We run unattended drinks points in lobbies and stations. We own the machines and pay for every repair. We now need an automatic iced coffee vending kiosk that makes a drink, puts a lid on the cup and hands it over without staff.

1. Volume is 200 a year. The factory cost aim is €6,000 each.
2. The menu needs ice, coffee from fresh beans, four powders, two syrups, and hot and cold water.
3. It uses our 12 oz paper cup: 90 mm over the rim, 60 mm at the base, 112 mm tall. The snap-on lid is 92 mm across. A full cup weighs up to 0.5 kg.
4. We visit once a day, after about 70 drinks. Cups and lids should last for 180.
5. There is no plumbing. Water comes in our 19 L bottles, 270 mm in diameter and 490 mm high.
6. Sites give 1,400 mm of width, and 960 mm from the wall to the foremost point. The kiosk must roll through a doorway 900 mm wide and 2,000 mm high.
7. Empty mass is 200 kg, for our delivery trolleys.
8. Supply is a 230 V, 16 A socket, with a 2,700 W peak.
9. The whole pick-up opening must lie below 1,200 mm. No customer's hand may reach powered machinery.
10. It must not tip on a 10° slope with its doors open, and must pass EN 60335-2-75.
11. It takes our 32-inch touch monitor (698 x 400 mm opening), code reader (50 x 42 mm) and lit poster (300 x 618 mm).
12. One person refills and cleans it from the front, behind one lock. Motors and sensors must be stock items that are changed with hand tools.
13. The maker is a sheet-metal shop with a small machine room. It has no press tools, and money for eight simple moulds at most.

The designer's answer:

**What has to move, and how hard**

The cup weighs 0.5 kg, so carrying it is easy. The hard load is the lid. I allow 80 N to snap it on, with 120 N as the most the press may give. Whatever holds the cup must take that force at its full overhang. The other cases are a hand in the pick-up opening, a person leaning on an open door, and water near mains wiring.

**Getting one cup to five places**

The cup visits a cup dropper, ice, drinks nozzles, a lidding press and the hatch. A small articulated robot would do it, but with its controller it would take a large part of €6,000, and the operator's technicians couldn't repair it from stock. A plain slide is cheapest, but then every station must lie on one line. The ice maker stands at the rear right, and its ice would have to cross the 356 mm wide powder stand to reach the front. So I use a slide with a swinging arm. Cup, press, lid and nozzles lie on a front line at x = 240, 414, 544 and 805 mm, with the press right behind the hatch. Ice falls straight down on a rear line at x = 900, where the arm turns through 180°.

The slide runs 670 mm on a size 15 profile rail. Carriage, arm and cup come to about 3.7 kg, so 1 m/s² needs 3.7 N plus the drag of seals and cable chain. A 1.2 N·m stepper on a 9.55 mm pulley radius gives 1.2 / 0.00955 = 126 N at standstill. I rate it at 60 N.

The arm reaches 200 mm. Cup and arm have an inertia of about 0.03 kg·m², so reaching 60°/s in half a second takes under 0.1 N·m. A 0.55 N·m motor through 17 and 85 teeth gives 2.75 N·m before losses.

The press sizes the structure. At 120 N the column sees 120 x 0.2 = 24 N·m. Its two 6001 bearings are 93 mm apart, so each takes 258 N, a small part of its 2.4 kN static rating. The 12 mm C45 shaft sees 32 x 24,000 / (π x 12³) = 141 MPa at the upper bearing, against a yield of about 305 MPa. The load comes and goes, so its amplitude is half of that; doubled for the shoulder's notch it is 141 MPa again, below C45's fatigue limit of some 250 MPa. The rail lies 125 mm behind the cup and takes 15 N·m, against the 100 N·m or so that a carriage of this size is rated for.

**Cups and lids**

One cup tube that fits under the roof holds too few, so two tubes stand in a housing that slides 105 mm. They take 114 and 92 cups. A worm gear motor of 0.5 N·m on a 13.5 mm pinion radius pushes with 37 N. Housing, tubes and cups weigh about 3.2 kg and drag with some 10 N.

Four toothed separator wheels inside a ring gear drop one cup at a time. The same ring, pinion and motor drop the lids; only the wedges differ in height. The motor's 0.5 N·m becomes 2.9 N·m through 18 and 106 teeth. A worm holds its place unpowered, so no axis here needs a brake.

A lid that fell straight onto the cup could land tilted. It falls into a nest on the carriage instead. The nest passes 5 mm under the lid chute. Two suction cups on the press lift the lid out, and the press then snaps it on. At the ice station the nest stops 7 mm short of the nozzles, so they don't drip into it.

The press has a Tr8 x 2 screw, which locks itself. Its motor could push much harder than 80 N, so the driver's current limits it, to spare cup and arm.

**The hatch**

The opening is 204 mm square with its sill at 884 mm. An acrylic shutter rises 210 mm on a Tr8 x 8 screw. Pane and lug weigh about 0.8 kg, or 8 N. I rate the drive at 25 N and limit it to 30 N, so that it stalls on a hand. A spring-shot bolt locks the shut pane. The bolt's contacts feed a relay for carrier, press, dispensers and valves, so these have power only while the hatch is down and bolted. A second relay, fed through two door switches, cuts the drives, grinder, pressure pump and boiler when a door opens.

**Cabinet and materials**

A stainless cabinet would look after itself, but its sheet costs several times as much. I keep 304 for the parts around cups, drinks, ice and water. The carcass is folded DC01, 1 mm on sides, roof and back, welded and powder coated. Folded flanges do the work of a tube frame, and the shop's laser and brake make nearly all of it without tools.

One front door would sweep the whole width. Two doors, 828 and 439 mm wide, divide monitor and poster. A lip on the left door reaches behind the right one, so one lock holds both. A slotted stay stops each door. A 150 N push at the left door's free edge puts about 150 x 815 / 134 = 0.9 kN into its stay, so the stay's pins thread into 6 mm blocks, not sheet.

The carrier's bed and saddle are 8 mm aluminium plate, laser-cut and drilled in jigs. Shafts, column and gear case come from the machine room. Moulding is kept for seven parts: three ABS housings, and the acetal ring gear, two kinds of separator and pinion. The separators number 1,600 a year, which suits a mould. The housings, at 200 each, are harder to justify, but together they replace guides, bosses and tube sockets that would otherwise be fitted one by one.

Brewer, grinder, boiler, mixers, pumps, canisters and ice maker are bought vending units. Two water bottles, the syrup and the waste stand low, on the base pan.

**Wires and water**

Electrics stand in front of a steel partition and the boiler behind it. Boiler, pressure pump, valves and flowmeter sit in a leak tray that drains to the waste tank. The carriage's cables run in an energy chain; those of the doors and the cup drawer hang in loops. Plugs on the control board differ by series, so that a 24 V lead can't enter a logic socket. Like sensors, steppers and small loads still share plugs, so each lead and its socket carry the same label, and every function is tried before the kiosk leaves the shop.

**Building and refilling**

The carcass is welded, coated and set on castors. Carrier, dispensers, press and doors are built on benches. Electrics go in first, then the carrier from the rear, the stations from the front, the ingredient and water units, and last the doors and back.

The cup tubes end 50 mm under the roof, too close to fill. The dispenser is therefore a drawer. Pulled out 175 mm, both tubes stand clear of the roof's front edge.

**Check against the brief**

- Cost: not costed; parts, moulds and labour must be priced before release. The slide and arm, coated mild steel, shared dropper parts and bought units serve it.
- Menu: met but for the cold water, which comes at room temperature. The buyer must say whether ice alone may cool it; if not, a chiller must be added.
- Cup and load: met for size and weight. The lid force on the fingers and their hinge, and the 260 mm cup drop, are to be tested.
- Daily supplies: two bottles give 38 / 70 = 0.54 L a drink for a 0.36 L cup, and the hopper 1,800 / 70 = 26 g of beans for a brewer that takes 14 g; both met. Powders (4 L each) and syrups (2.5 L each) are to be worked out from the recipes. Ice at peak hours is to be tested.
- Cups for 180 drinks: met, with 206.
- Lids for 180 drinks: missed, with 80. A second lid tube would need another sliding housing and motor, so lids are topped up daily. Two tubes of 80 would still hold only 160, and have no room to slide between the cup tubes and the bean hopper's way out, so before release the buyer must choose between 80 lids and a new layout with a larger, dearer store for 180.
- Site: met with the doors shut, at 1,270 mm wide and 54 + 711 + 100 = 865 mm from the wall. Fully open, the left door reaches about 290 mm past the side, in front of the kiosk. The 100 mm gap serves vents and mains cord.
- Doorway: met, at 773 mm deep with key and stowed wall ties, and 1,895 mm high over the screw heads.
- Mass: missed. I estimate 230 kg, nearly half of it carcass. At least 30 kg must come out of doors and carcass before release, with stiffness, cost and the 10° slope checked again, since a lighter back brings the kiosk nearer to tipping.
- Socket: met. Mains loads and both supplies at full output total 2,568 + 450 = 3,018 W, or 13.1 A before the supplies' losses.
- 2,700 W peak: to be tested. The controller must keep the boiler off while the grinder runs; the limit then holds if both supplies together draw less than 2,700 - 1,800 - 48 - 470 = 382 W while the boiler heats.
- Pick-up height: met, with the top at 1,088 mm.
- Hands: to be tested. The interlock is designed in, but its faults and the reach through the open hatch must be tried.
- Slope and EN 60335-2-75: to be tested. Wall ties also keep the kiosk from being pulled over.
- Monitor, reader and poster: met. The monitor's lower edge is at 1,362 mm, which is high for a seated customer. If such customers are to order here, which the buyer has yet to say, the door needs a new layout.
- Front service and one lock: met for daily work. Boiler and ice maker need the back panel off, so cleaning the ice bin from the front is missed: it needs a way in from there.
- Stock motors and sensors: met for stock items. Apart from the floats in their caps, all are screwed on, but pinions and coupling hubs are pressed onto the worm gear motors' shafts, so changing those with hand tools is to be tested.
- Tooling: met, with seven moulds and no press tools.

The steppers have no encoders. They count from home sensors. Travel and swing lose power while the hatch or a door is open, so the controller homes them again after each sale and whenever the doors have been opened. The model still has the 230 kg build, the store for 80 lids and the ice bin that is cleaned from the back.

design.py (build123d, millimetres) builds the pieces and their assembly, and ends with product, the parts list, where each made piece names the folder of its shop programs. Its other words: bodies: what moves as one, the first standing still; joins: how the copies of a body hold; joints: a tree, each at 0 in the pose drawn; stops: copies that meet at the end of a range; loops: pins that close a linkage; couples: gears, screws, belts and cables; cables: drawn only; order: each copy with the way it comes from, and how far; show: about six seconds of the product at work; carries: the load of its use; yearly: how many are made in a year; spec: the ratings, loads, sizes and flows of such a product; drives: what moves each axis; tools: tool points with their payload. Part 1 of 6:

FILE: design.py
"""Iced coffee vending kiosk: a welded two-door cabinet round a two-axis cup carrier, a twin-tube cup
dispenser, a lid separator and press, a shuttered hatch, and the brewing, mixing and ice units."""

import math

from build123d import *


UP, DOWN, LEFT, RIGHT, FORE, AFT = (0, 0, 1), (0, 0, -1), (-1, 0, 0), (1, 0, 0), (0, -1, 0), (0, 1, 0)


def grid(us, vs):
    return [(u, v) for u in us for v in vs]


def row(first, pitch, count):
    return [first + pitch * k for k in range(count)]


def both(middle, half):
    return (middle - half, middle + half)


def polar(radius, degrees):
    return (radius * math.cos(math.radians(degrees)), radius * math.sin(math.radians(degrees)))


def about(middles, points):
    """The pattern of points, repeated round each middle."""
    return [(m[0] + u, m[1] + v) for m in middles for u, v in points]


# ---- Holes. A hole at a thread's own diameter is tapped, unless a stud is pressed into it.
M3, M4, M5, M6 = 3, 4, 5, 6
CLEAR3, CLEAR4, CLEAR5, CLEAR6 = 3.4, 4.5, 5.5, 6.6
LEAD_IN = 0.5
PILOT = 3.3  # for tapping screws ST4.2
STUD_HOLE = 5.5  # room to set a unit on the M4 studs of the door plate
CLINCH = {M3: (4.2, 6.3, 1.5), M4: (5.4, 7.9, 2), M5: (6.4, 8.7, 2), M6: (8.75, 11, 4)}  # self-clinching nuts: hole, outside, height
NUT3, NUT4, NUT5, NUT6 = (CLINCH[d][0] for d in (M3, M4, M5, M6))
SINK3 = 6.8  # countersink for M3, ISO 10642

# ---- Cabinet
WIDTH, DEPTH, HEIGHT = 1270, 711, 1892
SKIN, PANEL, PLATE, THICK, HEAVY = 1, 1.5, 2, 3, 4  # sheet gauges
BOTTOM = 92  # floor gap
HINGE_T = 5
ROOF = HEIGHT - HINGE_T
FACE, REAR = 46, DEPTH - SKIN  # front and rear of the carcass
RETURN = 25  # the sides' front flanges
FLOOR, DECK, SHELF = 132, 820, 1090  # tops of the three levels
LIP, ROOF_LIP = 28, 22  # flange depths
DECK_REAR = 640  # hoses and cables rise behind it
POST_X, POST_W, POST_D = 830, 40, 25  # behind the seam of the doors
LEDGE = 78  # rear of the post, front of deck and shelf
POST_Y = LEDGE - POST_D / 2
RAIL_Y, RAIL_W, RAIL_H = (350, 332, 260), 40, 25  # stiffeners under deck, shelf and base pan
BEAM_W, BEAM_T, BEAM_L = 80, 2.5, WIDTH - 16
BEAM_Y = (FACE + 2 * PLATE + BEAM_W / 2, 651)  # on its levelling feet it stands at 10 degrees with both doors open
FRONT_CASTORS, REAR_CASTORS = (grid((x, WIDTH / 2, WIDTH - x), (y,)) for x, y in zip((165, 100), BEAM_Y))
CASTOR_HOLES = grid(both(0, 29), both(0, 29))  # 58 x 58, as on levelling castors of size 60
GRIP_W, GRIP_H, GRIP_D, GRIP_Y, GRIP_Z = 200, 44, 26, (FACE + REAR) / 2, 922
ANGLE_L, ANGLE_Z, ANGLE_HOLES = 750, (590, 1478), row(-340, 340, 3)  # in front of the back panel
BACK_X, BACK_EDGE = row(235, 400, 3), 14  # its screws
BACK_SCREWS = grid((BACK_EDGE, WIDTH - BACK_EDGE), [z + h for z in ANGLE_Z for h in ANGLE_HOLES]) + grid(BACK_X, (BOTTOM + BACK_EDGE, ROOF - BACK_EDGE))
FANS = [(330, 1760), (1040, 1790)]  # over the boiler and the ice maker
FAN_HOLES = grid(both(0, 52.5), both(0, 52.5))  # 120 mm fan
FAN_T, MESH_T = 25, 2
VENTS, VENT_SLOTS = grid((380, 660, 1085), (261,)), grid(row(-90, 90, 3), row(-91, 14, 14))  # two inlets and the condenser's outlet
EXHAUST, EXHAUST_D = (1005, 1115), 32  # of the mixers' steam
TIE_X, TIE_HOLES = (200, WIDTH - 200), grid(both(0, 18), (DEPTH - 20,))  # wall ties
TIE_SCREWS = about(grid(TIE_X, (0,)), TIE_HOLES)
TIE_GAP = 100  # from the back panel to the wall, for the vents and the mains cord
GLAND = (160, 300)  # mains entry

# ---- Doors
DOOR_D, DOOR_GAP, STILE_W = 40, 3, 18
DOOR_Z = (BOTTOM + 1, ROOF - 2)
LEFT_W = 828
RIGHT_X = LEFT_W + DOOR_GAP
PIVOT = (13, 27)  # from the cabinet's front corner
PIVOTS = [PIVOT, (WIDTH - PIVOT[0], PIVOT[1])]
DOOR_SWING = 110
SEAL_W, SEAL_T, SEAL_END = 12, 9, 30
SIDE_SEAL_X, SIDE_SEAL_T = (15, 24), 8  # inboard of the pivot, so that it lifts off as the door opens
MOUNT = 2 * PANEL  # inner face of the door plate
HINGE_HOLES = [(17, 36), (62, 36)]  # from the pivot
HINGE_SCREWS = about([PIVOT], HINGE_HOLES) + about([PIVOTS[1]], [(-u, v) for u, v in HINGE_HOLES])
PIN_D, PIN_L, SLEEVE_D, SLEEVE_L, BUSH_D = 10, 14, 20, 14, 12  # for a flanged bush 10 x 12 x 10
STAY_PIN, STAY_POST = (273, 24), (330, 108)  # the left stay's pins, under the door and under the front beam
STAY_PINS, STAY_POSTS = ([p, (WIDTH - p[0], p[1])] for p in (STAY_PIN, STAY_POST))
STAY_W, STAY_T, STAY_D, STAY_SHOULDER, STAY_BLOCK_T = 34, 10, 10, 12, 6
RIB_W, RIB_H, RIB_L, RIB_Z, RIB_X = 60, 25, 660, 470, (200, 630)
BOX_W, BOX_Z = 12, (FLOOR + 20, ROOF - 60)
MIDDLE = LEFT_W / 2
SCREEN_W, SCREEN_H, SCREEN_Z = 698, 400, 1562
SCREEN_STUDS = grid(both(0, 260), both(0, 231))
POSTER_W, POSTER_H, POSTER_R, POSTER = 300, 618, 16, (1046, 1485)
POSTER_STUDS = grid(both(0, 120), both(0, 332))
READER_W, READER_H, READER = 50, 42, (724, 1189)
READER_STUDS = [(-37, 0), (37, 0)]
COMPUTER, COMPUTER_STUDS = (160, 1190), [(-85, 0), (85, 0)]
LOCK, LOCK_D, LOCK_FLATS = (872, 982), 24, 21
CAM_X, CAM_W, CAM_T, CAM_RAMP, CAM_SLOPE = (-38, 11), 22, 5, 3, 25
SWITCH_Z = (1140, 1165)  # screws of the door switches

# ---- Hatch and shutter (A7)
HATCH, HATCH_Z, FRAME_W = 204, 986, 16
SILL = HATCH_Z - HATCH / 2
SHUTTER_W, SHUTTER_T, SHUTTER_Y, SHUTTER_Z = 228, 4, 5.5, (872, 1126)
SHUTTER_TRAVEL, SHUTTER_LEAD = 210, 8
GUIDE_W, GUIDE_D, GUIDE_L, GUIDE_Z, GUIDE_X = 20, 12, 446, 1095, 120
GUIDE_HOLES = (-195, -45, 45, 195)
GUIDE_STUDS = grid(both(MIDDLE, GUIDE_X), [GUIDE_Z + z for z in GUIDE_HOLES])
GUIDE_BACK = MOUNT + GUIDE_D
BAY_HALF, BAY_H, BAY_REAR = 105, 212, 75
BAY_Z = GUIDE_Z + (GUIDE_HOLES[0] + GUIDE_HOLES[1]) / 2
LIFT = (570, 36)  # axis of the shutter's lead screw
LIFT_X, LIFT_Z, LUG_Z = (548, 622), 1020, 1092
LIFT_TOP = LUG_Z + THICK + SHUTTER_TRAVEL + 10
LIFT_STUDS = grid((605,), (1065, 1260))
LUG_X, PANE_STRIP_Z = both(MIDDLE, 102), (1100, 1124)
PANE_STUDS = grid(row(MIDDLE - 80, 80, 3), (sum(PANE_STRIP_Z) / 2,))
BOLT_D, BOLT_THROW = 10, 12  # of the shutter's lock
BOLT = (LUG_X[0], 30, LUG_Z + THICK + 0.5 + BOLT_D / 2)  # where it passes over the end of the lug
BOLT_STUDS = grid((-70, -42), both(0, 24))
SHUTTER_LOCK_STUDS = about([BOLT[::2]], BOLT_STUDS)

# ---- Stations and cup
LINE = 150  # y of the front stations
CUP_X, PRESS_X, LID_X, POUR_X, ICE_X = 240, MIDDLE, MIDDLE + 130, 805, 900  # the nozzles stand beyond the lid nest's reach
REACH = 200  # swing axis to the cup's centre
SWING_Y = LINE + REACH
ICE = (ICE_X, SWING_Y + REACH)
RIM = 1000  # underside of the rim of the cup in the holder
CUP_R, CUP_NECK, CUP_FOOT, CUP_H, RIM_T, NEST = 45, 42.3, 30, 109, 3, 4.5  # 12 oz single-wall paper cup; the tubes take 114 and 92
LID_R, LID_SKIRT, LID_RIM, LID_H, LID_PITCH, LIDS = 46, -2, 5.5, 12.5, 7, 30  # its skirt ends 2 below the cup's rim; the tube takes 80
LID_STACK_H = LIDS * LID_PITCH + LID_H

# ---- Carrier travel (A1)
OVERRUN = 5  # past the end stations, which are taught
TRAVEL = (CUP_X - PRESS_X - OVERRUN, ICE_X - PRESS_X + OVERRUN)
BED_X, BED_Y, BED_T = (95, 1045), (208, 297), 8
BED_TOP = DECK + BED_T
BED_SCREWS = grid((185, 570, 955), (220,)) + grid((107, 1033), (286,))
BED_HOLE, BED_WASHER_T = 9, 2  # the bed shifts 2 each way, until the cup stands under the press
TRACK_X, TRACK_Y, TRACK_L, TRACK_H = (CUP_X + ICE_X) / 2, 275, 740, 15  # profile rail 15
TRACK_HOLES = grid(row(-360, 60, 13), (0,))
BLOCK_L, BLOCK_H, BLOCK_HOLES = 62, 28, grid(both(0, 13), both(0, 13))
BUFFER, BUFFER_Z = 10, 21
STOP_X = (PRESS_X + TRAVEL[0] - BLOCK_L / 2 - BUFFER, PRESS_X + TRAVEL[1] + BLOCK_L / 2 + BUFFER)
STOP_HOLES = grid((-22,), both(0, 7))
STOP_SCREWS = about([(STOP_X[0], TRACK_Y)], STOP_HOLES) + about([(STOP_X[1], TRACK_Y)], [(-u, v) for u, v in STOP_HOLES])
DRIVE, IDLER = (130, 238), (985, 238)
NEMA23, NEMA17 = grid(both(0, 23.57), both(0, 23.57)), grid(both(0, 15.5), both(0, 15.5))  # NEMA ICS 16 bolt squares
PULLEY_R, BELT_W, BELT_IN, BELT_OUT = 20 * 3 / 2 / math.pi, 9, 9.17, 10.35  # HTD 3M, 20 teeth
BELT_Z = BED_TOP + THICK + 6.85
TENSION_HOLES = [(22, 0), (42, 0)]
CLAMP_Y, CLAMP_T, CLAMP_W, CLAMP_H = DRIVE[1] + BELT_OUT, 8, 40, 25
CLAMP_SCREWS, CLAMP_BITE = grid(both(0, 14), (CLAMP_Y + CLAMP_T / 2 - SWING_Y,)), grid(both(0, 6), (-8,))
SADDLE_Z, SADDLE_T = BED_TOP + BLOCK_H, 8
COVER_X = (BED_X[0], IDLER[0] - 20)  # leaves the tensioner free
COVER_Y, COVER_TOP, COVER_SCREWS = 205, 873, grid(row(125, 270, 4), (193.5,))
CHAIN_Y, CHAIN_W, CHAIN_H, TROUGH_X = 443, 16, 15, (170, TRACK_X - 5)  # energy chain
CHAIN_END_L, CHAIN_END_T, CHAIN_END_HOLES = 30, 2, grid((12, 24), (0,))
CHAIN_ENDS = grid((TRACK_X, PRESS_X - 58), (CHAIN_Y,))  # on the deck and on the carriage
CHAIN_SCREWS = [about([end], CHAIN_END_HOLES) for end in CHAIN_ENDS]

# ---- Arm swing (A2)
SWING = (PRESS_X, SWING_Y)
CASE_Z, CASE_H, CASE_ROOM, CASE_W, CASE_REAR = SADDLE_Z + SADDLE_T, 26, 19, 100, 78
CASE_TOP = CASE_Z + CASE_H
CASE_SCREWS = grid(both(0, 42), (-42, 70))
SWING_MODULE, WHEEL_TEETH, PINION_TEETH, WHEEL_W = 1, 85, 17, 8
SWING_CENTRES = SWING_MODULE * (WHEEL_TEETH + PINION_TEETH) / 2
SWING_MOTOR = (SWING[0], SWING[1] + SWING_CENTRES)
COLUMN_D, COLUMN_FLANGE, COLUMN_SPIGOT, COLUMN_H, FLANGE_T = 36, 56, 34, 101, 5
COLUMN_Z = CASE_Z + CASE_ROOM
COLUMN_HOLES = [polar(23, a) for a in row(45, 90, 4)]
BEARING_BORE, BEARING_D, BEARING_W = 12, 28, 8  # 6001-2RS
SEAT_D, SEAT_L, KEY_W, KEY_L = 10, 13, 3, 10  # key DIN 6885 A
HEAD_D, HEAD_T, ARM_HOLES = 32, 10, [polar(11, a) for a in row(45, 90, 4)]
ARM_Z, ARM_HALF, ARM_H, ARM_L = COLUMN_Z + COLUMN_H + HEAD_T, 22, 28, 152

# ---- Cup holder
FINGER_R, FINGER_H, FINGER_FROM, FINGER_TO, FINGER_TAB = 42.5, 30, 40, 118, 78
KNUCKLE, KNUCKLE_H, FINGER_SWING = (25.3, 82), 22, 35  # from the cup's centre
LEAF_SCREWS = grid((10, 38), (KNUCKLE_H / 2,))
NOTCH, NOTCH_L = 5, 18  # in the fingers' roots, for the lid's skirt

# ---- Lid nest. It catches the falling lid and takes it to the press, which lifts it out by suction and sets it on the cup.
CATCH, CATCH_Z = (PRESS_X - 160, LINE), 1004
CATCH_D, CATCH_H, CATCH_FLOOR, CATCH_BORE = 108, 21, 4, (96, 98)  # bore at floor and mouth
CATCH_HOLES = grid((0,), both(0, 10))
TAB_X, TAB_Y = -85, (-45, 15)  # of the saddle, from the swing axis
TAB_SCREWS = grid((TAB_X + 19,), both(sum(TAB_Y) / 2, 18))

# ---- Drop rings (A3, A5)
MODULE, ANGLE, RING_IN, RING_OUT, SEPARATOR_TEETH, DRIVE_TEETH, GEAR_W = 1.5, 25, 92, 106, 12, 18, 4
RING_SWING = 40
SEPARATOR_AT, SEPARATOR_R = row(45, 90, 4), MODULE * (RING_IN - SEPARATOR_TEETH) / 2
SEPARATORS = [polar(SEPARATOR_R, a) for a in SEPARATOR_AT]
RING_MOTOR = (0, MODULE * (RING_OUT + DRIVE_TEETH) / 2)
WORM_HOLES = grid((-25, 8), both(0, 9))  # worm gear motor 46 x 32
LEDGE_TOP, JOURNAL, THROAT, PINION_HUB_H = 6.5, 4, 96, 10
BAND_R, MAGNET, MAGNET_AT, PEG_D, PEG_AT = 74.3, 3, 90 - RING_SWING / 2, 4, 180 - RING_SWING / 2  # between a ring's two rows of teeth
WALL, DRAFT = 2.5, 1

# ---- Cup dispenser (A4) and lid tube
STAND_W, STAND_D, STAND_H = 190, 120, 160
STAND_HOLES, STAND_GAP, STAND_EDGE = grid(both(0, 75), both(0, 42)), 6, 12
SLIDE_L, SLIDE_H, SLIDE_T, SLIDE_WALL, SLIDE_TRAVEL = 250, 35, 10, 1.2, 175  # the stand is a drawer, which brings the tubes out from under the roof
SLIDE_Y, SLIDE_Z, SLIDE_X = LINE - 80, SHELF + 24, both(CUP_X, STAND_W / 2 + SLIDE_T)
SLIDE_HOLES, RUNNER_HOLES = (37, 229), (55, 133)  # from its front end
SLIDE_SCREWS, RUNNER_SCREWS = (grid([SLIDE_Y + y for y in holes], (SLIDE_Z,)) for holes in (SLIDE_HOLES, RUNNER_HOLES))
SLIDE_FOOT, SLIDE_ACCESS = 15, 9  # each member's screws go in through holes in the other
SLIDE_FEET = grid((SLIDE_X[0] - SLIDE_FOOT, SLIDE_X[1] + SLIDE_FOOT), [y for y, _ in SLIDE_SCREWS])
CUP_RING, LID_RING = (CUP_X, LINE, SHELF + STAND_H + THICK), (LID_X, LINE, SHELF + THICK)
CUP_PLATE_X, LID_PLATE_X, RING_CASE_Y, RING_CASE_H = (-170, 180), (-86, 86), (-86, 114), 23
CUP_BOSSES, LID_BOSSES = [grid((x[0] + 9, x[1] - 9), (RING_CASE_Y[0] + 9, RING_CASE_Y[1] - 9)) for x in (CUP_PLATE_X, LID_PLATE_X)]
LID_FEET = grid(both(0, 93), (-50, 90))
TUBE_D, TUBE_WALL, TUBE_L, TUBE_PITCH, LID_TUBE_L = 100, 2, 500, 105, 560
LID_SEAT = LEDGE_TOP - LID_SKIRT
CAP_RISE = 6
LID_ROOM = LID_TUBE_L + CAP_RISE + RING_CASE_H - LID_SEAT - LID_STACK_H  # over a fresh sleeve of lids
HOUSING_X, HOUSING_STEP, HOUSING_HALF, HOUSING_H, COLLAR_H = (-100, 160), -58, 58, 60, 25
HOUSING_Y = (-66, 72)  # edges of its sliding flange
PLATE_TOP = CUP_RING[2] + RING_CASE_H
HOUSING_Z = PLATE_TOP + 0.1
RACK_Y = 70  # pitch line
SHIFT_MOTOR = (-85, RACK_Y + MODULE * DRIVE_TEETH / 2)
FRONT_STRIP, REAR_STRIP = 3, 7.1  # heights of the strips over the plate
FRONT_BOSSES, REAR_BOSSES = grid((-120, -45, 55, 130), (-76,)), grid((-140, -50, 60, 140), (103,))
CHUTE_WALL, CUP_CHUTE_L, LID_CHUTE_L = 1, STAND_H - STAND_GAP, 60
CHUTE_D, CUP_GUIDE_L, CHUTE_EAR = 104, 56, 62  # cup guide and grounds chute
CUP_GUIDE_SCREWS = about([(CUP_X, LINE)], [polar(CHUTE_EAR, a) for a in (45, 225)])

# ---- Lid press (A6)
PRESS, PRESS_TRAVEL, PRESS_LEAD = (PRESS_X, LINE), 64, 2  # the stroke ends before the ring can reach the holder
RODS, ROD_D, GUIDE_BLOCK = grid((0,), both(0, 26)), 8, (46, 72, 20)
BLOCK_SCREWS = grid(both(0, 17), (0,))
CROSS_Z, CROSS_T = SHELF + GUIDE_BLOCK[2] + PRESS_TRAVEL, 6
ROD_L = CROSS_Z - SHELF + PLATE
BRIDGE_Y, BRIDGE_W, BRIDGE_H = (-48, 92), 46, GUIDE_BLOCK[2] + PRESS_TRAVEL + 26
BRIDGE_FEET = grid(both(0, 16), (BRIDGE_Y[0] - 12.5, BRIDGE_Y[1] + 12.5))
NUT_HOLES = [polar(8, a) for a in row(0, 90, 4)]  # flanged Tr8 nut
PRESS_D, PRESS_BORE, PRESS_MOUTH, PRESS_H, PRESS_WEB, PAD_T = 92, 81, 83, 21, 6, 4
LID_PICK = SHELF - PLATE - PRESS_H - PAD_T - (CATCH_Z + CATCH_FLOOR + LID_RIM)  # the pad meets the lid in the nest
CUP_LIFT = SHELF - PLATE - PRESS_H - PAD_T - (RIM + LID_SKIRT + LID_RIM)  # it meets the lid on the cup
LID_HOME = CUP_LIFT + 1  # pad, arm and bridge give about 3 more under full force
ROD_WALL, BANJO_Z, BANJO_REACH, SUCKER_H = 2, 5, 20, 11
SIGHT = 32  # from its axis to the beam that looks for the served cup

# ---- Nozzles
NOZZLE_D, NOZZLE_WALL, NOZZLE_R, NOZZLE_RUN, NOZZLE_DROP, NOZZLE_Z = 8, 1, 16, 80, 36, 1068
NOZZLE_Y, NOZZLE_PLATE_X = row(LINE - 30, 12, 6), POUR_X + 55
NOZZLE_SCREWS = grid((NOZZLE_PLATE_X - 19,), both(LINE, 30))

# ---- Trays and chutes
TRAY_X, TRAY_Y, TRAY_H, ICE_TRAY = (170, 830), (85, 185), 22, 130
TRAY_FLARE = 16  # the drip tray's rear wall leans out over the rail cover's foot
DRAIN, DRAIN_D, DRAIN_WALL, DRAIN_L = (700, 135), 16, 1, 45
GROUNDS, GROUNDS_L = (730, 510), 450
GROUNDS_STUDS = grid(both(GROUNDS[0], CHUTE_EAR), GROUNDS[1:])
WATER_X, WATER_Y, WATER_H, WATER_DRAIN = (55, 580), (395, 620), 12, (560, 600)  # leak tray under the water units
WATER_Z, WATER_STUDS = SHELF + SKIN, [(100, 420), (350, 595), (555, 490)]
ICE_D, ICE_CHUTE_Z, ICE_FEET = 60, (1035, 1330), grid((0,), both(0, 44))

# ---- Electrics behind the slotted wall
PARTITION_X, PARTITION_Y = (10, 630), 330
WALL_Z, WALL_D, WALL_FLANGE, WALL_BAND = (1375, 1800), 50, 25, 36
WALL_SCREWS = grid((30, 400, 610), (WALL_Z[0] - 15, WALL_Z[1] + 15))
WALL_SLOTS, FACE_SCREWS = (grid(xs, (1505, 1690)) for xs in (row(CUP_X + 10, 14, 26), (CUP_X - 33,)))
BOARD, BOARD_W, BOARD_H, BOARD_T, STANDOFF = (155, 1690), 270, 150, 1.6, 10
BOARD_HOLES = grid(row(5 - BOARD_W / 2, BOARD_W / 2 - 5, 3), both(0, BOARD_H / 2 - 5)) + grid((5 - BOARD_W / 2, -45, 45, 105), (0,))
SUPPLY, SUPPLY_HOLES = (490, 1715), grid(both(0, 75), both(0, 25))
SMALL_SUPPLY, SMALL_SUPPLY_HOLES = (533, 1590), grid(both(0, 39), (0,))
SUPPLY_REACH = 3  # the most that a screw may enter a supply's case
DRIVER, DRIVER_HOLES = (80, 1500), grid(both(0, 56), (0,))
RELAYS, RELAY_HOLES = grid((262, 185), (1500,)), grid(both(0, 30), (0,))  # of the doors and of the hatch
SSRS, SSR_HOLES = grid((410,), row(1475, 60, 3)), grid(both(0, 23.8), (0,))  # of heater, pressure pump and grinder
TERMINALS, TERMINAL_HOLES = (540, 1480), grid(both(0, 62), (0,))
FUSES, FUSE_HOLES = (336, 1755), grid(both(0, 35), (0,))
BREAKER, BREAKER_HOLES = (553, 1265), grid(both(0, 68), (0,))  # under the slotted wall, on the dry side of the partition
VACUUM, VACUUM_HOLES = (425, 1265), grid(both(0, 38), (0,))

# ---- Ingredient units
CHEEK_H, CHEEK_D, CHEEK_FLANGE = 240, 190, 25
STAND_TOP = SHELF + CHEEK_H
CHEEK_FEET, CHEEK_HOLES = grid((-14,), both(0, 70)), grid((14,), both(0, 70))
POWDER_X, POWDER_Y, COFFEE_X, COFFEE_Y = (880, 1236), (190, 422), both(GROUNDS[0], 70), GROUNDS[1] - 10
LEFT_CHEEKS = [(POWDER_X[0], sum(POWDER_Y) / 2), (COFFEE_X[0], COFFEE_Y)]
RIGHT_CHEEKS = [(POWDER_X[1], sum(POWDER_Y) / 2), (COFFEE_X[1], COFFEE_Y)]
CANISTER_X, CANISTER_W, CANISTER_D, CANISTER_H = row(940, 70, 4), 66, 196, 375  # 4 L each
POWDER_TOP, CANISTER_Y, KEEL_W, KEEL_H = STAND_TOP + PANEL, 390, 44, 12  # each canister stands on a narrow keel
CANISTER_PEG, CANISTER_PEG_D = 15 - CANISTER_D, 8  # from its rear face
COMB_T, COMB_X = 6, row(CANISTER_X[0] - 31, 70, 5)  # the teeth between which the keels slide
COMB_SCREWS = grid(COMB_X, (240,)) + grid(COMB_X[::4], (CANISTER_Y + 4,))
AUGER_Z = POWDER_TOP + 25
AUGER_SCREWS = about(grid(CANISTER_X, (AUGER_Z,)), [(v, -u) for u, v in WORM_HOLES])
MIXERS, MIXER_HOLES = grid((975, 1115), (1200,)), grid(both(0, 32), (0,))
TRAP_Z, TRAP_D = 81, 20  # spigot of a bowl's steam trap
BLOWER, BLOWER_H, BLOWER_FEET = (1045, 380), 90, grid(both(0, 93), (0,))
SYRUP_PUMPS, SYRUP_HOLES = grid((1198,), (1180, 1275)), grid(both(0, 26), (0,))
BREWER_FEET, GRINDER_FEET = grid(both(0, 45), (-100, 80)), grid(both(0, 36), (-5, 75))
ICE_MAKER, ICE_MAKER_FEET = (1120, 570), grid(both(0, 105), both(0, 105))
BOILER, BOILER_FEET = (470, 560), [(-58, 20), (58, -20)]
VALVES, VALVE_FEET = (470, 430), grid(both(0, 82), (0,))
COLD_VALVES, COLD_FEET = (250, 430), grid(both(0, 64), (0,))
PUMP, PUMP_FEET = (250, 560), grid(both(0, 50), both(0, 34))
METER, METER_FEET = (100, 560), grid((0,), both(0, 30))
CONDENSER, CONDENSER_FEET = (1085, 495), grid(both(0, 138), both(0, 180))
FILTER, FILTER_FEET = (330, 545), grid(both(0, 52), (0,))
FEED_PUMP, FEED_FEET = (500, 545), grid(both(0, 30), both(0, 36))
BASE_EARTH, BACK_EARTH, LEFT_EARTH, RIGHT_EARTH = (110, 440), (160, 420), (66, 1290), (1234, 1390)
BOTTLE_H, CAN_H, WASTE_H, NECK_H, LANCE_H = 490, 225, 340, 25, 20
BOTTLES, SYRUP_CANS, GROUNDS_BIN = grid((165, 445), (250,)), grid((1187,), (110, 227)), (712, GROUNDS[1])
WASTE_TANK, WASTE_NECK, WASTE_NECK_D, WASTE_TOP = (990, 185), (920, 160), 90, FLOOR + WASTE_H + NECK_H
WASTE_INLETS = {"drip tray": ((-26, 0), 18), "ice tray": ((26, 0), 18), "leak tray": ((0, 26), 18), "safety valve": ((-8, -28), 6), "melt water": ((8, -28), 6)}

# ---- Ways for hoses and cables, with rubber trim on their edges
CABLE_WAY, HOSE_WAY, PARTITION_WAY = (60, 40), (70, 84), (110, 40)
DECK_WAYS = [((60, 287), 0), ((1207, 120), 90)]  # middle and angle
SHELF_WAYS = DECK_WAYS + [((662, 287), 0), ((101, 670), 0), ((645, 670), 0), ((950, 670), 0)]  # at the rear: water, mains, ice maker
HOSES, PARTITION_WAYS = (POUR_X + NOZZLE_RUN + 30, LINE), grid((330, 500), (1410,))
NOTCH_D, LOW_NOTCHES, LOW_NOTCH_L, TOP_NOTCH, TOP_NOTCH_L = WALL_D - 5, (80, 320, BREAKER[0]), 60, 205, 320  # in the slotted wall

# ---- Plugs of the control board, in a lower and an upper row
FRONT_LOOM = ["swing motor", "press motor", "tubes motor", "lid ring motor", "cup ring motor", "travel home", "swing home", "cup ring home", "cup ring end", "lid ring home",
              "lid ring end", "first tube", "second tube", "press up", "press down", "cup dropped", "cup served", "vacuum"]
REAR_LOOM = ["flowmeter", "boiler probe", "waste full", "bottle 1", "bottle 2", "brewer switches", "brewer", "feed pump", "valves", "cold valves"]
SSR_LOOM = ["heater relay", "pump relay", "grinder relay"]
TOP_LOOM = ["computer", "shutter motor", "shutter shut", "shutter open", "shutter lock", "boiler fan", "ice fan", "steam blower", "ice maker", "auger 1", "auger 2", "auger 3", "auger 4",
            "syrup 1", "syrup 2", "whipper 1", "whipper 2"]
PORTS = {**dict(zip(["travel driver", *FRONT_LOOM, *REAR_LOOM, *SSR_LOOM], grid(row(-121, 7.8, 32), (-57,)))), **dict(zip(TOP_LOOM, grid(row(-100, 13, 17), (57,)))),
         **dict(zip(("logic supply", "shutter supply", "drive supply"), grid((127,), (24, 4, -16))))}

# ---- Reflex sensors. Each looks through a hole in the piece that it is screwed to:
# its screw's place on that piece, the way its body stands off, the way to its lens, and its body.
LENS, LENS_HOLE, SENSOR_H = 10, 5.5, 8
FLAG_R = 35  # of the hole in the swing wheel that marks its home
SENSORS = {
    "travel home": ((CUP_X + TAB_X + OVERRUN, 314, DECK - PANEL), DOWN, RIGHT, "cabinet"),
    "swing home": ((SWING[0] - FLAG_R, SWING[1] - LENS, CASE_TOP), UP, AFT, "carriage"),
    "first tube": ((CUP_X + HOUSING_X[1] - 3, LINE + 78, PLATE_TOP + REAR_STRIP + THICK), UP, FORE, "drawer"),
    "second tube": ((CUP_X + HOUSING_X[1] - TUBE_PITCH + 3, LINE + 78, PLATE_TOP + REAR_STRIP + THICK), UP, FORE, "drawer"),
    "press up": ((PRESS_X, LINE + BRIDGE_Y[0], CROSS_Z + 3 - LENS), FORE, UP, "cabinet"),
    "press down": ((PRESS_X, LINE + BRIDGE_Y[0], CROSS_Z + 3 - PRESS_TRAVEL + LENS), FORE, DOWN, "cabinet"),
    "shutter shut": ((608, 44, LIFT_Z), DOWN, FORE, "left door"),
    "shutter open": ((608, 44, LIFT_TOP + PLATE), UP, FORE, "left door"),
    "cup dropped": ((CUP_X + 74, LINE + LENS, SHELF), UP, FORE, "cabinet"),  # the holder passes under it
    "cup served": ((PRESS_X - SIGHT, LINE + LENS, SHELF), UP, FORE, "cabinet"),  # sees the lid through the press ring
}

# ---- Hall switches. Through its floor they feel a drop ring's magnet at each end of the stroke.
HALL_REACH = 20  # from the screw to the chip
HALL_X, HALL_Y = polar(BAND_R, MAGNET_AT)
HALLS = {f"{name} ring {end}": ((x - along[0] * (HALL_X + HALL_REACH), y + HALL_Y, z - THICK), DOWN, along, body)
         for name, (x, y, z), body in (("cup", CUP_RING, "drawer"), ("lid", LID_RING, "cabinet")) for end, along in (("home", LEFT), ("end", RIGHT))}
FEELERS = {**SENSORS, **HALLS}


# ======== Sketches and features that the pieces share ========

AXES = {"x": RIGHT, "y": AFT, "z": UP}


def across(axis, at):
    """The plane square to an axis; its sketch coordinates are the other two axes, in their order."""
    return {"x": Plane((at, 0, 0), AFT, RIGHT), "y": Plane((0, at, 0), RIGHT, FORE), "z": Plane((0, 0, at), RIGHT, UP)}[axis]


def point(axis, at, place):
    return tuple(round(c, 3) for c in across(axis, at).from_local_coords(tuple(place)))


def pad(sketch, axis, start, end, taper=0, mode=Mode.ADD):
    """Extrudes a sketch along an axis; a taper is draft, along +z."""
    extrude(across(axis, min(start, end)) * sketch, amount=abs(end - start), dir=AXES[axis], taper=taper, mode=mode)


def cut(sketch, axis, start, end, taper=0):
    pad(sketch, axis, start, end, taper, Mode.SUBTRACT)


def discs(d, places=((0, 0),), bore=0):
    with BuildSketch() as sketch:
        with Locations(*places):
            Circle(d / 2)
            if bore:
                Circle(bore / 2, mode=Mode.SUBTRACT)
    return sketch.sketch


def panes(w, h, r=0, places=((0, 0),)):
    with BuildSketch() as sketch:
        with Locations(*places):
            RectangleRounded(w, h, r) if r else Rectangle(w, h)
    return sketch.sketch


def span(us, vs, r=0):
    """A rectangle between two pairs of limits."""
    return panes(abs(us[1] - us[0]), abs(vs[1] - vs[0]), r, [(sum(us) / 2, sum(vs) / 2)])


def slots(length, w, places, angle=0):
    with BuildSketch() as sketch:
        with Locations(*places):
            SlotOverall(length, w, rotation=angle)
    return sketch.sketch


def hexagon(flats):
    with BuildSketch() as sketch:
        RegularPolygon(flats / 2, 6, major_radius=False)
    return sketch.sketch


def outline(corners, r=0):
    with BuildSketch() as sketch:
        with BuildLine():
            Polyline(*corners, close=True)
        make_face()
        if r:
            fillet(sketch.vertices(), r)
    return sketch.sketch


def sector(inner, outer, start, end):
    with BuildSketch() as sketch:
        with BuildLine():
            for radius in (inner, outer):
                ThreePointArc(*[polar(radius, a) for a in (start, (start + end) / 2, end)])
            for a in (start, end):
                Line(polar(inner, a), polar(outer, a))
        make_face()
    return sketch.sketch


def flatted(d, over_flat):
    """A D section, its flat toward +x."""
    with BuildSketch() as sketch:
        Circle(d / 2)
        with Locations((over_flat, 0)):
            Rectangle(d, d, mode=Mode.SUBTRACT)
    return sketch.sketch


def block(xs, ys, zs, r=0, mode=Mode.ADD):
    pad(span(xs, ys, r), "z", *zs, mode=mode)


def turned(profile, at=(0, 0, 0), mode=Mode.ADD):
    """Revolves (radius, height) corners about an upright axis."""
    revolve(Plane(at, RIGHT, FORE) * outline(profile), Axis(at, UP), mode=mode)


def strip(path, t, radii=None):
    """Section of a bent sheet that lies to the left of the path. The inside radius is one thickness unless given."""
    points = [Vector(*p) for p in path]
    ways = [(b - a).normalized() for a, b in zip(points, points[1:])]
    left = lambda way: Vector(-way.Y, way.X)
    with BuildSketch() as sketch:
        with BuildLine():
            for side in (0, t):
                last = points[0] + left(ways[0]) * side
                for k, (corner, a, b) in enumerate(zip(points[1:], ways, ways[1:])):
                    turn = math.atan2(a.cross(b).Z, a.dot(b))
                    inside = radii[k] if radii else t
                    radius = inside + t if turn > 0 else inside
                    start, end = (corner + way * radius * math.tan(abs(turn) / 2) for way in (-a, b))
                    Line(last, start + left(a) * side)
                    last = end + left(b) * side
                    TangentArc(start + left(a) * side, last, tangent=a)
                Line(last, points[-1] + left(ways[-1]) * side)
            for end, way in ((points[0], ways[0]), (points[-1], ways[-1])):
                Line(end, end + left(way) * t)
        make_face()
    return sketch.sketch


def channel(us, web, edge, t, swap=False):
    """U section: its web's outside lies at web, between the limits us, and its legs reach edge."""
    path = [(us[0], edge), (us[0], web), (us[1], web), (us[1], edge)]
    path = [p[::-1] for p in path] if swap else path
    return strip(path if (edge > web) != swap else path[::-1], t)


def tray(xs, ys, web, edge, t, inset=0):
    """A level sheet with four flanges; those at front and rear stop short by inset."""
    pad(channel(xs, web, edge, t), "y", ys[0] + 2 * t, ys[1] - 2 * t)
    pad(channel(ys, web, edge, t), "x", xs[0] + max(inset, 2 * t), xs[1] - max(inset, 2 * t))


def teeth(module, count, angle=20, backlash=0.1, tip=1, root=1.25, turn=0, only=None):
    """Involute gear outline, a tooth on the angle turn. only: the teeth of a sector, on a plain rim."""
    pitch, base = module * count / 2, module * count / 2 * math.cos(math.radians(angle))
    involute = lambda r: math.tan(a := math.acos(min(base / r, 1))) - a
    half = lambda r: math.degrees((math.pi * module / 2 - backlash) / (2 * pitch) + involute(pitch) - involute(r))
    low, high = pitch - root * module, pitch + tip * module
    radii = (max(low, base), (max(low, base) + 2 * pitch + high) / 4, high)
    places = [turn + 360 * k / count for k in only or range(count)]
    edges = []
    for at, following in zip(places, places[1:] + [places[0] + 360]):
        for side in (-1, 1):
            edges.append(Edge.make_three_point_arc(*[polar(r, at + side * half(r)) for r in radii]))
            if base > low:
                edges.append(Edge.make_line(polar(low, at + side * half(low)), polar(base, at + side * half(low))))
        edges.append(Edge.make_line(polar(high, at - half(high)), polar(high, at + half(high))))
        edges.append(Edge.make_three_point_arc(*[polar(low, a) for a in (at + half(low), (at + following) / 2, following - half(low))]))
    return Face(Wire.combine(edges)[0])


def sensor_holes(origin, depth, *names):
    """The screw hole and the lens hole of each sensor, in a piece that stands at origin. Thin sheet gets a clinch nut."""
    for name in names:
        at, way, along, _ = SENSORS[name]
        with Locations(Plane(Vector(at) - Vector(origin), along, way)):
            for d, x in ((M3 if depth >= M3 else NUT3, 0), (LENS_HOLE, LENS)):
                with Locations((x, 0, 0)):
                    Cylinder(d / 2, depth, align=(Align.CENTER, Align.CENTER, Align.MAX), mode=Mode.SUBTRACT)


def sunk_holes(places, face, way):
    """M3 countersunk holes through a 3 mm sheet, open toward way (1 or -1) at the height face."""
    for x, y in places:
        cone = (SINK3 - CLEAR3) / 2
        turned([(0, 0), (SINK3 / 2, 0), (CLEAR3 / 2, -way * cone), (CLEAR3 / 2, -way * THICK), (0, -way * THICK)], (x, y, face), Mode.SUBTRACT)


def turned_round(points):
    return [(-u, -v) for u, v in points]


def cheek_holes(points, which=slice(None)):
    return about(LEFT_CHEEKS[which], points) + about(RIGHT_CHEEKS[which], turned_round(points))


# ======== Carcass; its large panels have the cabinet's front left corner on the floor as their origin ========

INSIDE = (SKIN, WIDTH - SKIN)
BASE_SCREWS = about([CONDENSER], CONDENSER_FEET) + about([FILTER], FILTER_FEET) + about([FEED_PUMP], FEED_FEET)
UNIT_STUDS = about([BOILER], BOILER_FEET) + about([VALVES], VALVE_FEET) + about([COLD_VALVES], COLD_FEET) + about([PUMP], PUMP_FEET) + about([METER], METER_FEET)


def make_base_pan():
    with BuildPart() as pan:
        tray(INSIDE, (FACE, REAR), FLOOR, BOTTOM, PANEL, RETURN)
        cut(discs(NUT4, BASE_SCREWS) + discs(M4, [BASE_EARTH]), "z", FLOOR - PANEL, FLOOR)
        cut(discs(PILOT, grid(BACK_X, (BOTTOM + BACK_EDGE,))), "y", REAR - PANEL, REAR)
    return pan.part


def beam(y, nuts):
    pad(channel(both(y, BEAM_W / 2), 0, FLOOR - PANEL - BOTTOM, BEAM_T), "x", *both(WIDTH / 2, BEAM_L / 2))
    cut(discs(NUT6, nuts), "z", 0, BEAM_T)


def make_front_beam():
    with BuildPart() as front:
        beam(BEAM_Y[0], about(FRONT_CASTORS, CASTOR_HOLES) + HINGE_SCREWS)
        cut(discs(CLEAR6, STAY_POSTS), "z", 0, BEAM_T)
    return front.part


def make_rear_beam():
    with BuildPart() as rear:
        beam(BEAM_Y[1], about(REAR_CASTORS, CASTOR_HOLES))
    return rear.part


def make_left_side():
    with BuildPart() as side:
        pad(strip([(0, DEPTH), (0, FACE), (RETURN, FACE)], SKIN), "z", BOTTOM, ROOF)
        cut(panes(GRIP_W, GRIP_H, 3, [(GRIP_Y, GRIP_Z)]), "x", 0, SKIN)
    return side.part


def make_right_side():
    with BuildPart() as side:
        mirror(make_left_side(), Plane.YZ.offset(WIDTH / 2))
    return side.part


def make_back_angle():
    """Spot welded inside a side's rear edge."""
    with BuildPart() as angle:
        pad(strip([(RETURN - SKIN, 0), (0, 0), (0, -20)], PANEL), "z", *both(0, ANGLE_L / 2))
        cut(discs(PILOT, grid((BACK_EDGE - SKIN,), ANGLE_HOLES)), "y", -PANEL, 0)
    return angle.part


def make_grip_pocket():
    with BuildPart() as pocket:
        tray(both(0, GRIP_W / 2 + 5), both(0, GRIP_H / 2 + 5), GRIP_D, 0, SKIN)
    return pocket.part


def make_roof():
    with BuildPart() as roof:
        tray(INSIDE, (FACE, REAR), ROOF, ROOF - ROOF_LIP, SKIN, RETURN)
        cut(discs(NUT6, HINGE_SCREWS + TIE_SCREWS), "z", ROOF - SKIN, ROOF)
        cut(discs(PILOT, grid(BACK_X, (ROOF - BACK_EDGE,))), "y", REAR - SKIN, REAR)
    return roof.part


def ways(listed, top):
    for middle, angle in listed:
        cut(Pos(*middle) * Rot(0, 0, angle) * panes(*CABLE_WAY, 10), "z", top - PLATE, top)


def make_deck():
    level = ("z", DECK - PANEL, DECK)
    with BuildPart() as deck:
        tray(INSIDE, (LEDGE, DECK_REAR), DECK, DECK - LIP, PANEL)
        cut(panes(70, 70, 5, [DRIVE]), *level)
        cut(discs(CHUTE_D + 5, [GROUNDS]), *level)  # clears the chute's weld bead
        cut(discs(M4, GROUNDS_STUDS), *level)
        cut(discs(DRAIN_D + 0.5, [DRAIN, ICE]), *level)
        cut(discs(NUT5, BED_SCREWS), *level)
        cut(discs(NUT4, COVER_SCREWS), *level)
        cut(discs(NUT3, CHAIN_SCREWS[0]), *level)
        ways(DECK_WAYS, DECK)
        sensor_holes((0, 0, 0), PANEL, "travel home")
    return deck.part


def make_shelf():
    level = ("z", SHELF - PLATE, SHELF)
    nuts = CUP_GUIDE_SCREWS + about([LID_RING], LID_FEET) + about([PRESS], BRIDGE_FEET + BLOCK_SCREWS) + cheek_holes(CHEEK_FEET)
    nuts += about([GROUNDS], BREWER_FEET) + about([ICE], ICE_FEET) + about([ICE_MAKER], ICE_MAKER_FEET) + about([BLOWER], BLOWER_FEET)
    with BuildPart() as shelf:
        tray(INSIDE, (LEDGE, REAR), SHELF, SHELF - LIP, PLATE, RETURN)
        cut(discs(CHUTE_D + 5, [(CUP_X, LINE), GROUNDS]), *level)
        cut(discs(DRAIN_D + 6, [WATER_DRAIN]), *level)
        cut(discs(ICE_D + 2, [ICE]), *level)
        cut(span(both(LID_X, 84), (LINE - 58, LINE + 116), 4), *level)
        cut(discs(ROD_D + 2, about([PRESS], RODS)), *level)
        cut(discs(NUT4, nuts), *level)
        cut(discs(CLEAR4, NOZZLE_SCREWS + SLIDE_FEET), *level)
        cut(discs(STUD_HOLE, WATER_STUDS), *level)
        ways(SHELF_WAYS, SHELF)
        cut(panes(*HOSE_WAY, 10, [HOSES]), *level)
        sensor_holes((0, 0, 0), PLATE, "cup dropped", "cup served")
    return shelf.part


def make_shelf_rail():
    with BuildPart() as rail:
        pad(channel(both(0, RAIL_W / 2), 0, -RAIL_H, PANEL), "x", *both(0, BEAM_L / 2))
    return rail.part


def make_post():
    with BuildPart() as post:
        block(both(0, POST_W / 2), both(0, POST_D / 2), (FLOOR, ROOF - SKIN), 2 * PANEL)
        block(both(0, POST_W / 2 - PANEL), both(0, POST_D / 2 - PANEL), (FLOOR, ROOF), PANEL, Mode.SUBTRACT)
        cut(discs(PILOT, grid((0,), SWITCH_Z)), "x", -POST_W, POST_W)
    return post.part


ELECTRIC_SCREWS = (about([DRIVER], DRIVER_HOLES) + about(RELAYS, RELAY_HOLES) + about(SSRS, SSR_HOLES) + about([TERMINALS], TERMINAL_HOLES) + about([FUSES], FUSE_HOLES)
                   + about([BREAKER], BREAKER_HOLES) + about([VACUUM], VACUUM_HOLES))


def make_partition():
    """Keeps the electrics in front of it from the boiler behind it."""
    level = ("y", PARTITION_Y, PARTITION_Y + PANEL)
    with BuildPart() as partition:
        pad(channel((SHELF, ROOF - SKIN), PARTITION_Y, PARTITION_Y + 25, PANEL, swap=True), "x", *PARTITION_X)
        cut(discs(PILOT, WALL_SCREWS + ELECTRIC_SCREWS), *level)
        cut(discs(NUT3, about([BOARD], BOARD_HOLES)), *level)
        cut(discs(CLEAR4, about([SUPPLY], SUPPLY_HOLES)), *level)
        cut(discs(CLEAR3, about([SMALL_SUPPLY], SMALL_SUPPLY_HOLES)), *level)
        cut(panes(*PARTITION_WAY, 10, PARTITION_WAYS), *level)
    return partition.part


def wall_notch(length, grown=0):
    return span(both(0, length / 2 + grown), (-NOTCH_D - grown, WALL_D), 6 + grown)


def make_slotted_wall():
    """A flange closes its right end, the cabinet's side the left. Its notches are open to the rear, so that it comes off with the cables in place."""
    (low, high), (left, right), face = WALL_Z, PARTITION_X, ("y", -WALL_D - SKIN, -WALL_D)
    with BuildPart() as wall:
        pad(strip([(0, low - WALL_FLANGE), (0, low), (-WALL_D, low), (-WALL_D, high), (0, high), (0, high + WALL_FLANGE)], SKIN), "x", left, right - 2 * SKIN)
        pad(strip([(right - 20, face[1]), (right, face[1]), (right, -2 * SKIN)], SKIN), "z", low + SKIN, high - SKIN)
        cut(slots(55, 5, WALL_SLOTS, 90) + discs(CLEAR4, FACE_SCREWS), *face)
        cut(discs(CLEAR4, WALL_SCREWS), "y", -SKIN, 0)
        for x in LOW_NOTCHES:
            cut(Pos(x, 0) * wall_notch(LOW_NOTCH_L), "z", *both(low, WALL_FLANGE))
        cut(Pos(TOP_NOTCH, 0) * wall_notch(TOP_NOTCH_L), "z", *both(high, WALL_FLANGE))
    return wall.part


def make_wall_band():
    """Spot welded along the slotted wall's lower edge, which it stiffens over the notches."""
    with BuildPart() as band:
        pad(span((PARTITION_X[0], PARTITION_X[1] - 3), (WALL_Z[0] + 2, WALL_Z[0] + WALL_BAND), 2), "y", -WALL_D - 2 * SKIN, -WALL_D - SKIN)
    return band.part


def make_back_panel():
    level = ("y", 0, SKIN)
    with BuildPart() as back:
        pad(span((2, WIDTH - 2), (BOTTOM, ROOF - 2), 2), *level)
        cut(discs(CLEAR4, BACK_SCREWS + about(FANS, FAN_HOLES)), *level)
        cut(slots(44, 6, about(FANS, grid(both(0, 24), row(-44, 11, 9)))), *level)
        cut(slots(80, 6, about(VENTS, VENT_SLOTS)), *level)
        cut(discs(20.2, [GLAND]) + discs(EXHAUST_D, [EXHAUST]) + discs(M4, [BACK_EARTH]), *level)
    return back.part


def make_wall_tie():
    """Stowed for transport. On site it is turned over, set out on its front holes and screwed to the wall, so that the kiosk can't be pulled down."""
    rear = DEPTH + 5
    set_out = DEPTH + TIE_GAP - rear - THICK
    with BuildPart() as tie:
        pad(strip([(DEPTH - 34 - set_out, 0), (rear, 0), (rear, -40)], THICK), "x", -30, 30)
        cut(discs(CLEAR6, about(grid((0,), (0, -set_out)), TIE_HOLES)), "z", 0, THICK)
        cut(slots(24, 9, [(0, -24)]), "y", rear, rear + THICK)
    return tie.part


# ======== Doors, with the cabinet's corner as their origin ========

DOOR_STUDS = about([(MIDDLE, SCREEN_Z)], SCREEN_STUDS) + about([READER], READER_STUDS) + about([COMPUTER], COMPUTER_STUDS) + LIFT_STUDS


DOOR_FLAT = (DOOR_Z[0] + 2 * PANEL, DOOR_Z[1] - 2 * PANEL)  # between the bends at bottom and top

def door_leaf(hinged, free, pivot, stay):
    """A skin with flanges at bottom and top; stiles close its long edges."""
    pad(channel(DOOR_Z, 0, DOOR_D, PANEL, swap=True), "x", hinged + math.copysign(PANEL, free - hinged), free)
    cut(discs(BUSH_D + 0.4, [pivot]), "z", *DOOR_Z)
    cut(discs(CLEAR6, [stay]), "z", DOOR_Z[0], DOOR_Z[0] + PANEL)


def make_door_stile():
    """Welded behind each long edge of a door."""
    with BuildPart() as stile:
        pad(strip([(0, DOOR_D), (0, PANEL), (STILE_W, PANEL)], PANEL), "z", *both(0, (DOOR_FLAT[1] - DOOR_FLAT[0]) / 2))
    return stile.part


def make_stile_cover():
    """Closes the stile of a door's free edge to a box, so that the door doesn't twist against its stay."""
    with BuildPart() as cover:
        pad(strip([(BOX_W, 2 * PANEL), (BOX_W, DOOR_D - 2), (0, DOOR_D - 2)], SKIN), "z", *both(0, (BOX_Z[1] - BOX_Z[0]) / 2))
    return cover.part


def make_seal_rail():
    """Spot welded into a door's hinge stile, it carries the side seal."""
    with BuildPart() as rail:
        pad(strip([(RETURN, DOOR_D), (PANEL, DOOR_D), (PANEL, DOOR_D - 10)], SKIN), "z", *both(0, (DOOR_FLAT[1] - DOOR_FLAT[0]) / 2))
    return rail.part


def make_left_door():
    with BuildPart() as door:
        door_leaf(0, LEFT_W, PIVOTS[0], STAY_PINS[0])
        cut(panes(SCREEN_W, SCREEN_H, 3, [(MIDDLE, SCREEN_Z)]), "y", 0, PANEL)
        cut(panes(HATCH, HATCH, 3, [(MIDDLE, HATCH_Z)]), "y", 0, PANEL)
        cut(panes(READER_W, READER_H, 2, [READER]), "y", 0, PANEL)
    return door.part


def make_door_plate():
    """Spot welded behind the left door. It doubles the skin round the openings and carries the studs of the units."""
    level, (left, right), (low, waist, top) = ("y", PANEL, MOUNT), both(MIDDLE, 379), (848, 1160, SCREEN_Z + 246)
    with BuildPart() as plate:
        pad(outline([(left, top), (left, waist), (225, waist), (225, 1055), (270, 1055), (270, low), (630, low), (630, waist), (right, waist), (right, top)], 8), *level)
        for w, h, middle in ((SCREEN_W, SCREEN_H, (MIDDLE, SCREEN_Z)), (HATCH, HATCH, (MIDDLE, HATCH_Z)), (READER_W, READER_H, READER)):
            cut(panes(w + 2, h + 2, 3, [middle]), *level)
        cut(span(both(MIDDLE, 95), (1130, 1305), 20) + span((90, 260), (1220, 1305), 20), *level)  # saves weight
        cut(discs(M4, DOOR_STUDS + GUIDE_STUDS + SHUTTER_LOCK_STUDS + [LEFT_EARTH]), *level)
    return plate.part


STAY_SHUT = Vector(STAY_POST) - Vector(STAY_PIN)
STAY_OPEN = Vector(STAY_POST) - Vector(PIVOT) - (Vector(STAY_PIN) - Vector(PIVOT)).rotate(Axis.Z, -DOOR_SWING)


def make_door_stay():
    """About its pin on the door. The end of its slot stops the open door, and spares the pivots. It bears a foot that treads on it."""
    play = 0.3
    near, far = STAY_SHUT.length - 4, STAY_OPEN.length - play / 2
    with BuildPart() as stay:
        pad(slots(far + STAY_W, STAY_W, [(far / 2, 0)]), "z", 0, STAY_T)
        cut(discs(STAY_D + play), "z", 0, STAY_T)
        cut(slots(far - near + STAY_D + play, STAY_D + play, [((near + far) / 2, 0)]), "z", 0, STAY_T)
    return stay.part


def make_stay_block():
    """Welded inside door or beam, it takes the thread of a stay's pin."""
    with BuildPart() as nut:
        pad(panes(60, 24, 2), "z", 0, STAY_BLOCK_T)
        cut(discs(M6), "z", 0, STAY_BLOCK_T)
    return nut.part


def make_stay_gusset():
    """Ties the stay block of a door to its skin."""
    with BuildPart() as gusset:
        pad(outline([(PANEL, 0), (35, 0), (35, 6), (8, 50), (PANEL, 50)]), "x", *both(0, THICK / 2))
    return gusset.part


def lock_barrel(play=0):
    with BuildSketch() as sketch:
        Circle(LOCK_D / 2 + play)
        Rectangle(LOCK_FLATS + 2 * play, 2 * LOCK_D, mode=Mode.INTERSECT)
    return sketch.sketch


def make_right_door():
    with BuildPart() as door:
        door_leaf(WIDTH, RIGHT_X, PIVOTS[1], STAY_PINS[1])
        cut(panes(POSTER_W, POSTER_H, POSTER_R, [POSTER]), "y", 0, PANEL)
        cut(Pos(*LOCK) * lock_barrel(0.2), "y", 0, PANEL)
    return door.part


def make_door_rib():
    with BuildPart() as rib:
        pad(channel(both(0, RIB_W / 2), 0, RIB_H, SKIN), "z", *both(0, RIB_L / 2))
    return rib.part


def make_door_lip():
    """Reaches from the left door behind the right one, so that one lock holds both."""
    with BuildPart() as lip:
        pad(strip([(0, 14), (0, DOOR_D + PANEL), (20, DOOR_D + PANEL)], PANEL), "z", *BOX_Z)
    return lip.part


def make_hinge_plate():
    with BuildPart() as plate:
        pad(outline([(-12, -14), (14, -14), (76, 22), (76, 84), (-12, 84)], 6), "z", 0, HINGE_T)
        cut(discs(CLEAR6, HINGE_HOLES), "z", 0, HINGE_T)
        cut(discs(8.2), "z", 0, HINGE_T)
    return plate.part


HINGE_PIN = [(0, -4.5), (3.5, -4.5), (4, -4), (4, 0), (PIN_D / 2 - 0.03, 0), (PIN_D / 2 - 0.03, PIN_L - 1), (PIN_D / 2 - 1.03, PIN_L), (0, PIN_L)]


def make_hinge_pin():
    with BuildPart() as pin:
        turned(HINGE_PIN)
    return pin.part


def bored(d, bore, length, lead=LEAD_IN):
    """Profile of a sleeve with a lead-in at each end of its bore."""
    return [(bore / 2 + lead, 0), (d / 2, 0), (d / 2, length), (bore / 2 + lead, length), (bore / 2, length - lead), (bore / 2, lead)]


def make_pivot_sleeve():
    with BuildPart() as sleeve:
        turned(bored(SLEEVE_D, BUSH_D, SLEEVE_L))
    return sleeve.part


def make_pivot_plate():
    """Welded to the inner end of a pivot sleeve, the stile and the skin: the door's weight goes past its flange."""
    corners = [(PANEL, 5), (3.5, 2 * PANEL), (STILE_W + 1, 2 * PANEL), (STILE_W + 3, PANEL), (80, PANEL), (80, 6), (48, 14), (26, DOOR_D - 2), (5, DOOR_D - 2), (PANEL, 26)]
    with BuildPart() as plate:
        pad(outline(corners), "z", *both(0, HEAVY / 2))
        cut(discs(8, [PIVOT]), "z", *both(0, HEAVY / 2))  # drains the sleeve before coating
    return plate.part


def make_poster_pane():
    with BuildPart() as pane:
        pad(panes(POSTER_W + 24, POSTER_H + 70, 5), "y", 0, THICK)
        cut(discs(CLEAR6, POSTER_STUDS), "y", 0, THICK)  # clear of the weld studs' flanges
    return pane.part


def cam_blank():
    with BuildPart() as blank:
        pad(span(CAM_X, both(0, CAM_W / 2), 6), "z", 0, CAM_T)
        cut(panes(8.2, 8.2), "z", 0, CAM_T)
    return blank.part


def make_lock_cam():
    """The ramp on its leading edge rides up behind the post, and draws the door onto its seals."""
    edge, width = -CAM_W / 2, CAM_RAMP / math.tan(math.radians(CAM_SLOPE))
    with BuildPart() as cam:
        add(cam_blank())
        cut(outline([(edge, CAM_T - CAM_RAMP), (edge + width, CAM_T), (edge, CAM_T)]), "x", *CAM_X)
    return cam.part


# ======== Hatch ========

def make_hatch_frame():
    with BuildPart() as frame:
        pad(panes(HATCH + 2 * FRAME_W, HATCH + 2 * FRAME_W, 8), "y", -THICK, 0)
        cut(panes(HATCH, HATCH, 3), "y", -THICK, 0)
    return frame.part


def make_shutter():
    with BuildPart() as shutter:
        pad(span(both(MIDDLE, SHUTTER_W / 2), SHUTTER_Z, 2), "y", 0, SHUTTER_T)
        cut(discs(CLEAR6, PANE_STUDS), "y", 0, SHUTTER_T)  # wide: the studs don't touch the acrylic
    return shutter.part


def make_shutter_tab():
    with BuildPart() as tab:
        pad(panes(40, 16, 2), "y", -PANEL, 0)
    return tab.part


def make_pane_strip():
    """Clamps the shutter to its lug over the whole width."""
    with BuildPart() as clamp:
        pad(span(LUG_X, PANE_STRIP_Z, 2), "y", -PANEL, 0)
        cut(discs(M4, PANE_STUDS), "y", -PANEL, 0)
    return clamp.part


GROOVE = (SHUTTER_Y - MOUNT - 0.4, SHUTTER_Y - MOUNT + SHUTTER_T + 0.4)
GROOVE_X = GUIDE_X - SHUTTER_W / 2 - 0.7
GUIDE_SECTION = [(-6, 0), (GUIDE_W - 6, 0), (GUIDE_W - 6, GROOVE[0]), (GROOVE_X, GROOVE[0]), (GROOVE_X, GROOVE[1]), (GUIDE_W - 6, GROOVE[1]), (GUIDE_W - 6, GUIDE_D), (-6, GUIDE_D)]


def make_shutter_guide():
    with BuildPart() as guide:
        pad(outline(GUIDE_SECTION), "z", *both(0, GUIDE_L / 2))
        cut(discs(STUD_HOLE, grid((0,), GUIDE_HOLES)), "y", 0, GUIDE_D)
    return guide.part


def make_shutter_stop():
    with BuildPart() as stop:
        pad(strip([(16, 0), (0, 0), (0, -20)], PLATE), "x", -20, 20)
    return stop.part


def make_shutter_lug():
    """Joins the shutter to the nut of its lead screw; the lock's bolt shoots over its left end."""
    back, level = SHUTTER_Y + SHUTTER_T, ("z", LUG_Z, LUG_Z + THICK)
    with BuildPart() as lug:
        pad(strip([(back, SHUTTER_Z[1]), (back, LUG_Z), (50, LUG_Z)], THICK), "x", *LUG_X)
        pad(span((500, 616), (23, 50)), *level)
        cut(discs(10.6, [LIFT]), *level)
        cut(discs(CLEAR3, about([LIFT], NUT_HOLES[::2])), *level)
        cut(discs(CLEAR4, PANE_STUDS), "y", back, back + THICK)
    return lug.part


LIFT_BUFFER = (590, LIFT[1])


def make_lift_bracket():
    low, high = ("z", LIFT_Z, LIFT_Z + PLATE), ("z", LIFT_TOP, LIFT_TOP + PLATE)
    with BuildPart() as bracket:
        pad(channel((LIFT_Z, LIFT_TOP + PLATE), MOUNT, 60, PLATE, swap=True), "x", *LIFT_X)
        cut(discs(22.4, [LIFT]), *low)
        cut(discs(CLEAR3, about([LIFT], NEMA17)), *low)
        cut(discs(8.6, [LIFT]), *high)
        cut(discs(NUT4, [LIFT_BUFFER]), *high)
        cut(discs(STUD_HOLE, LIFT_STUDS), "y", MOUNT, MOUNT + PLATE)
        sensor_holes((0, 0, 0), PLATE, "shutter shut", "shutter open")
    return bracket.part


def make_bay_cheek():
    inner = GUIDE_X - BAY_HALF
    with BuildPart() as cheek:
        pad(strip([(-8, 0), (inner + SKIN, 0), (inner + SKIN, BAY_REAR - GUIDE_BACK)], SKIN), "z", *both(0, BAY_H / 2))
        cut(discs(STUD_HOLE, grid((0,), [GUIDE_Z + z - BAY_Z for z in GUIDE_HOLES[:2]])), "y", 0, SKIN)
    return cheek.part
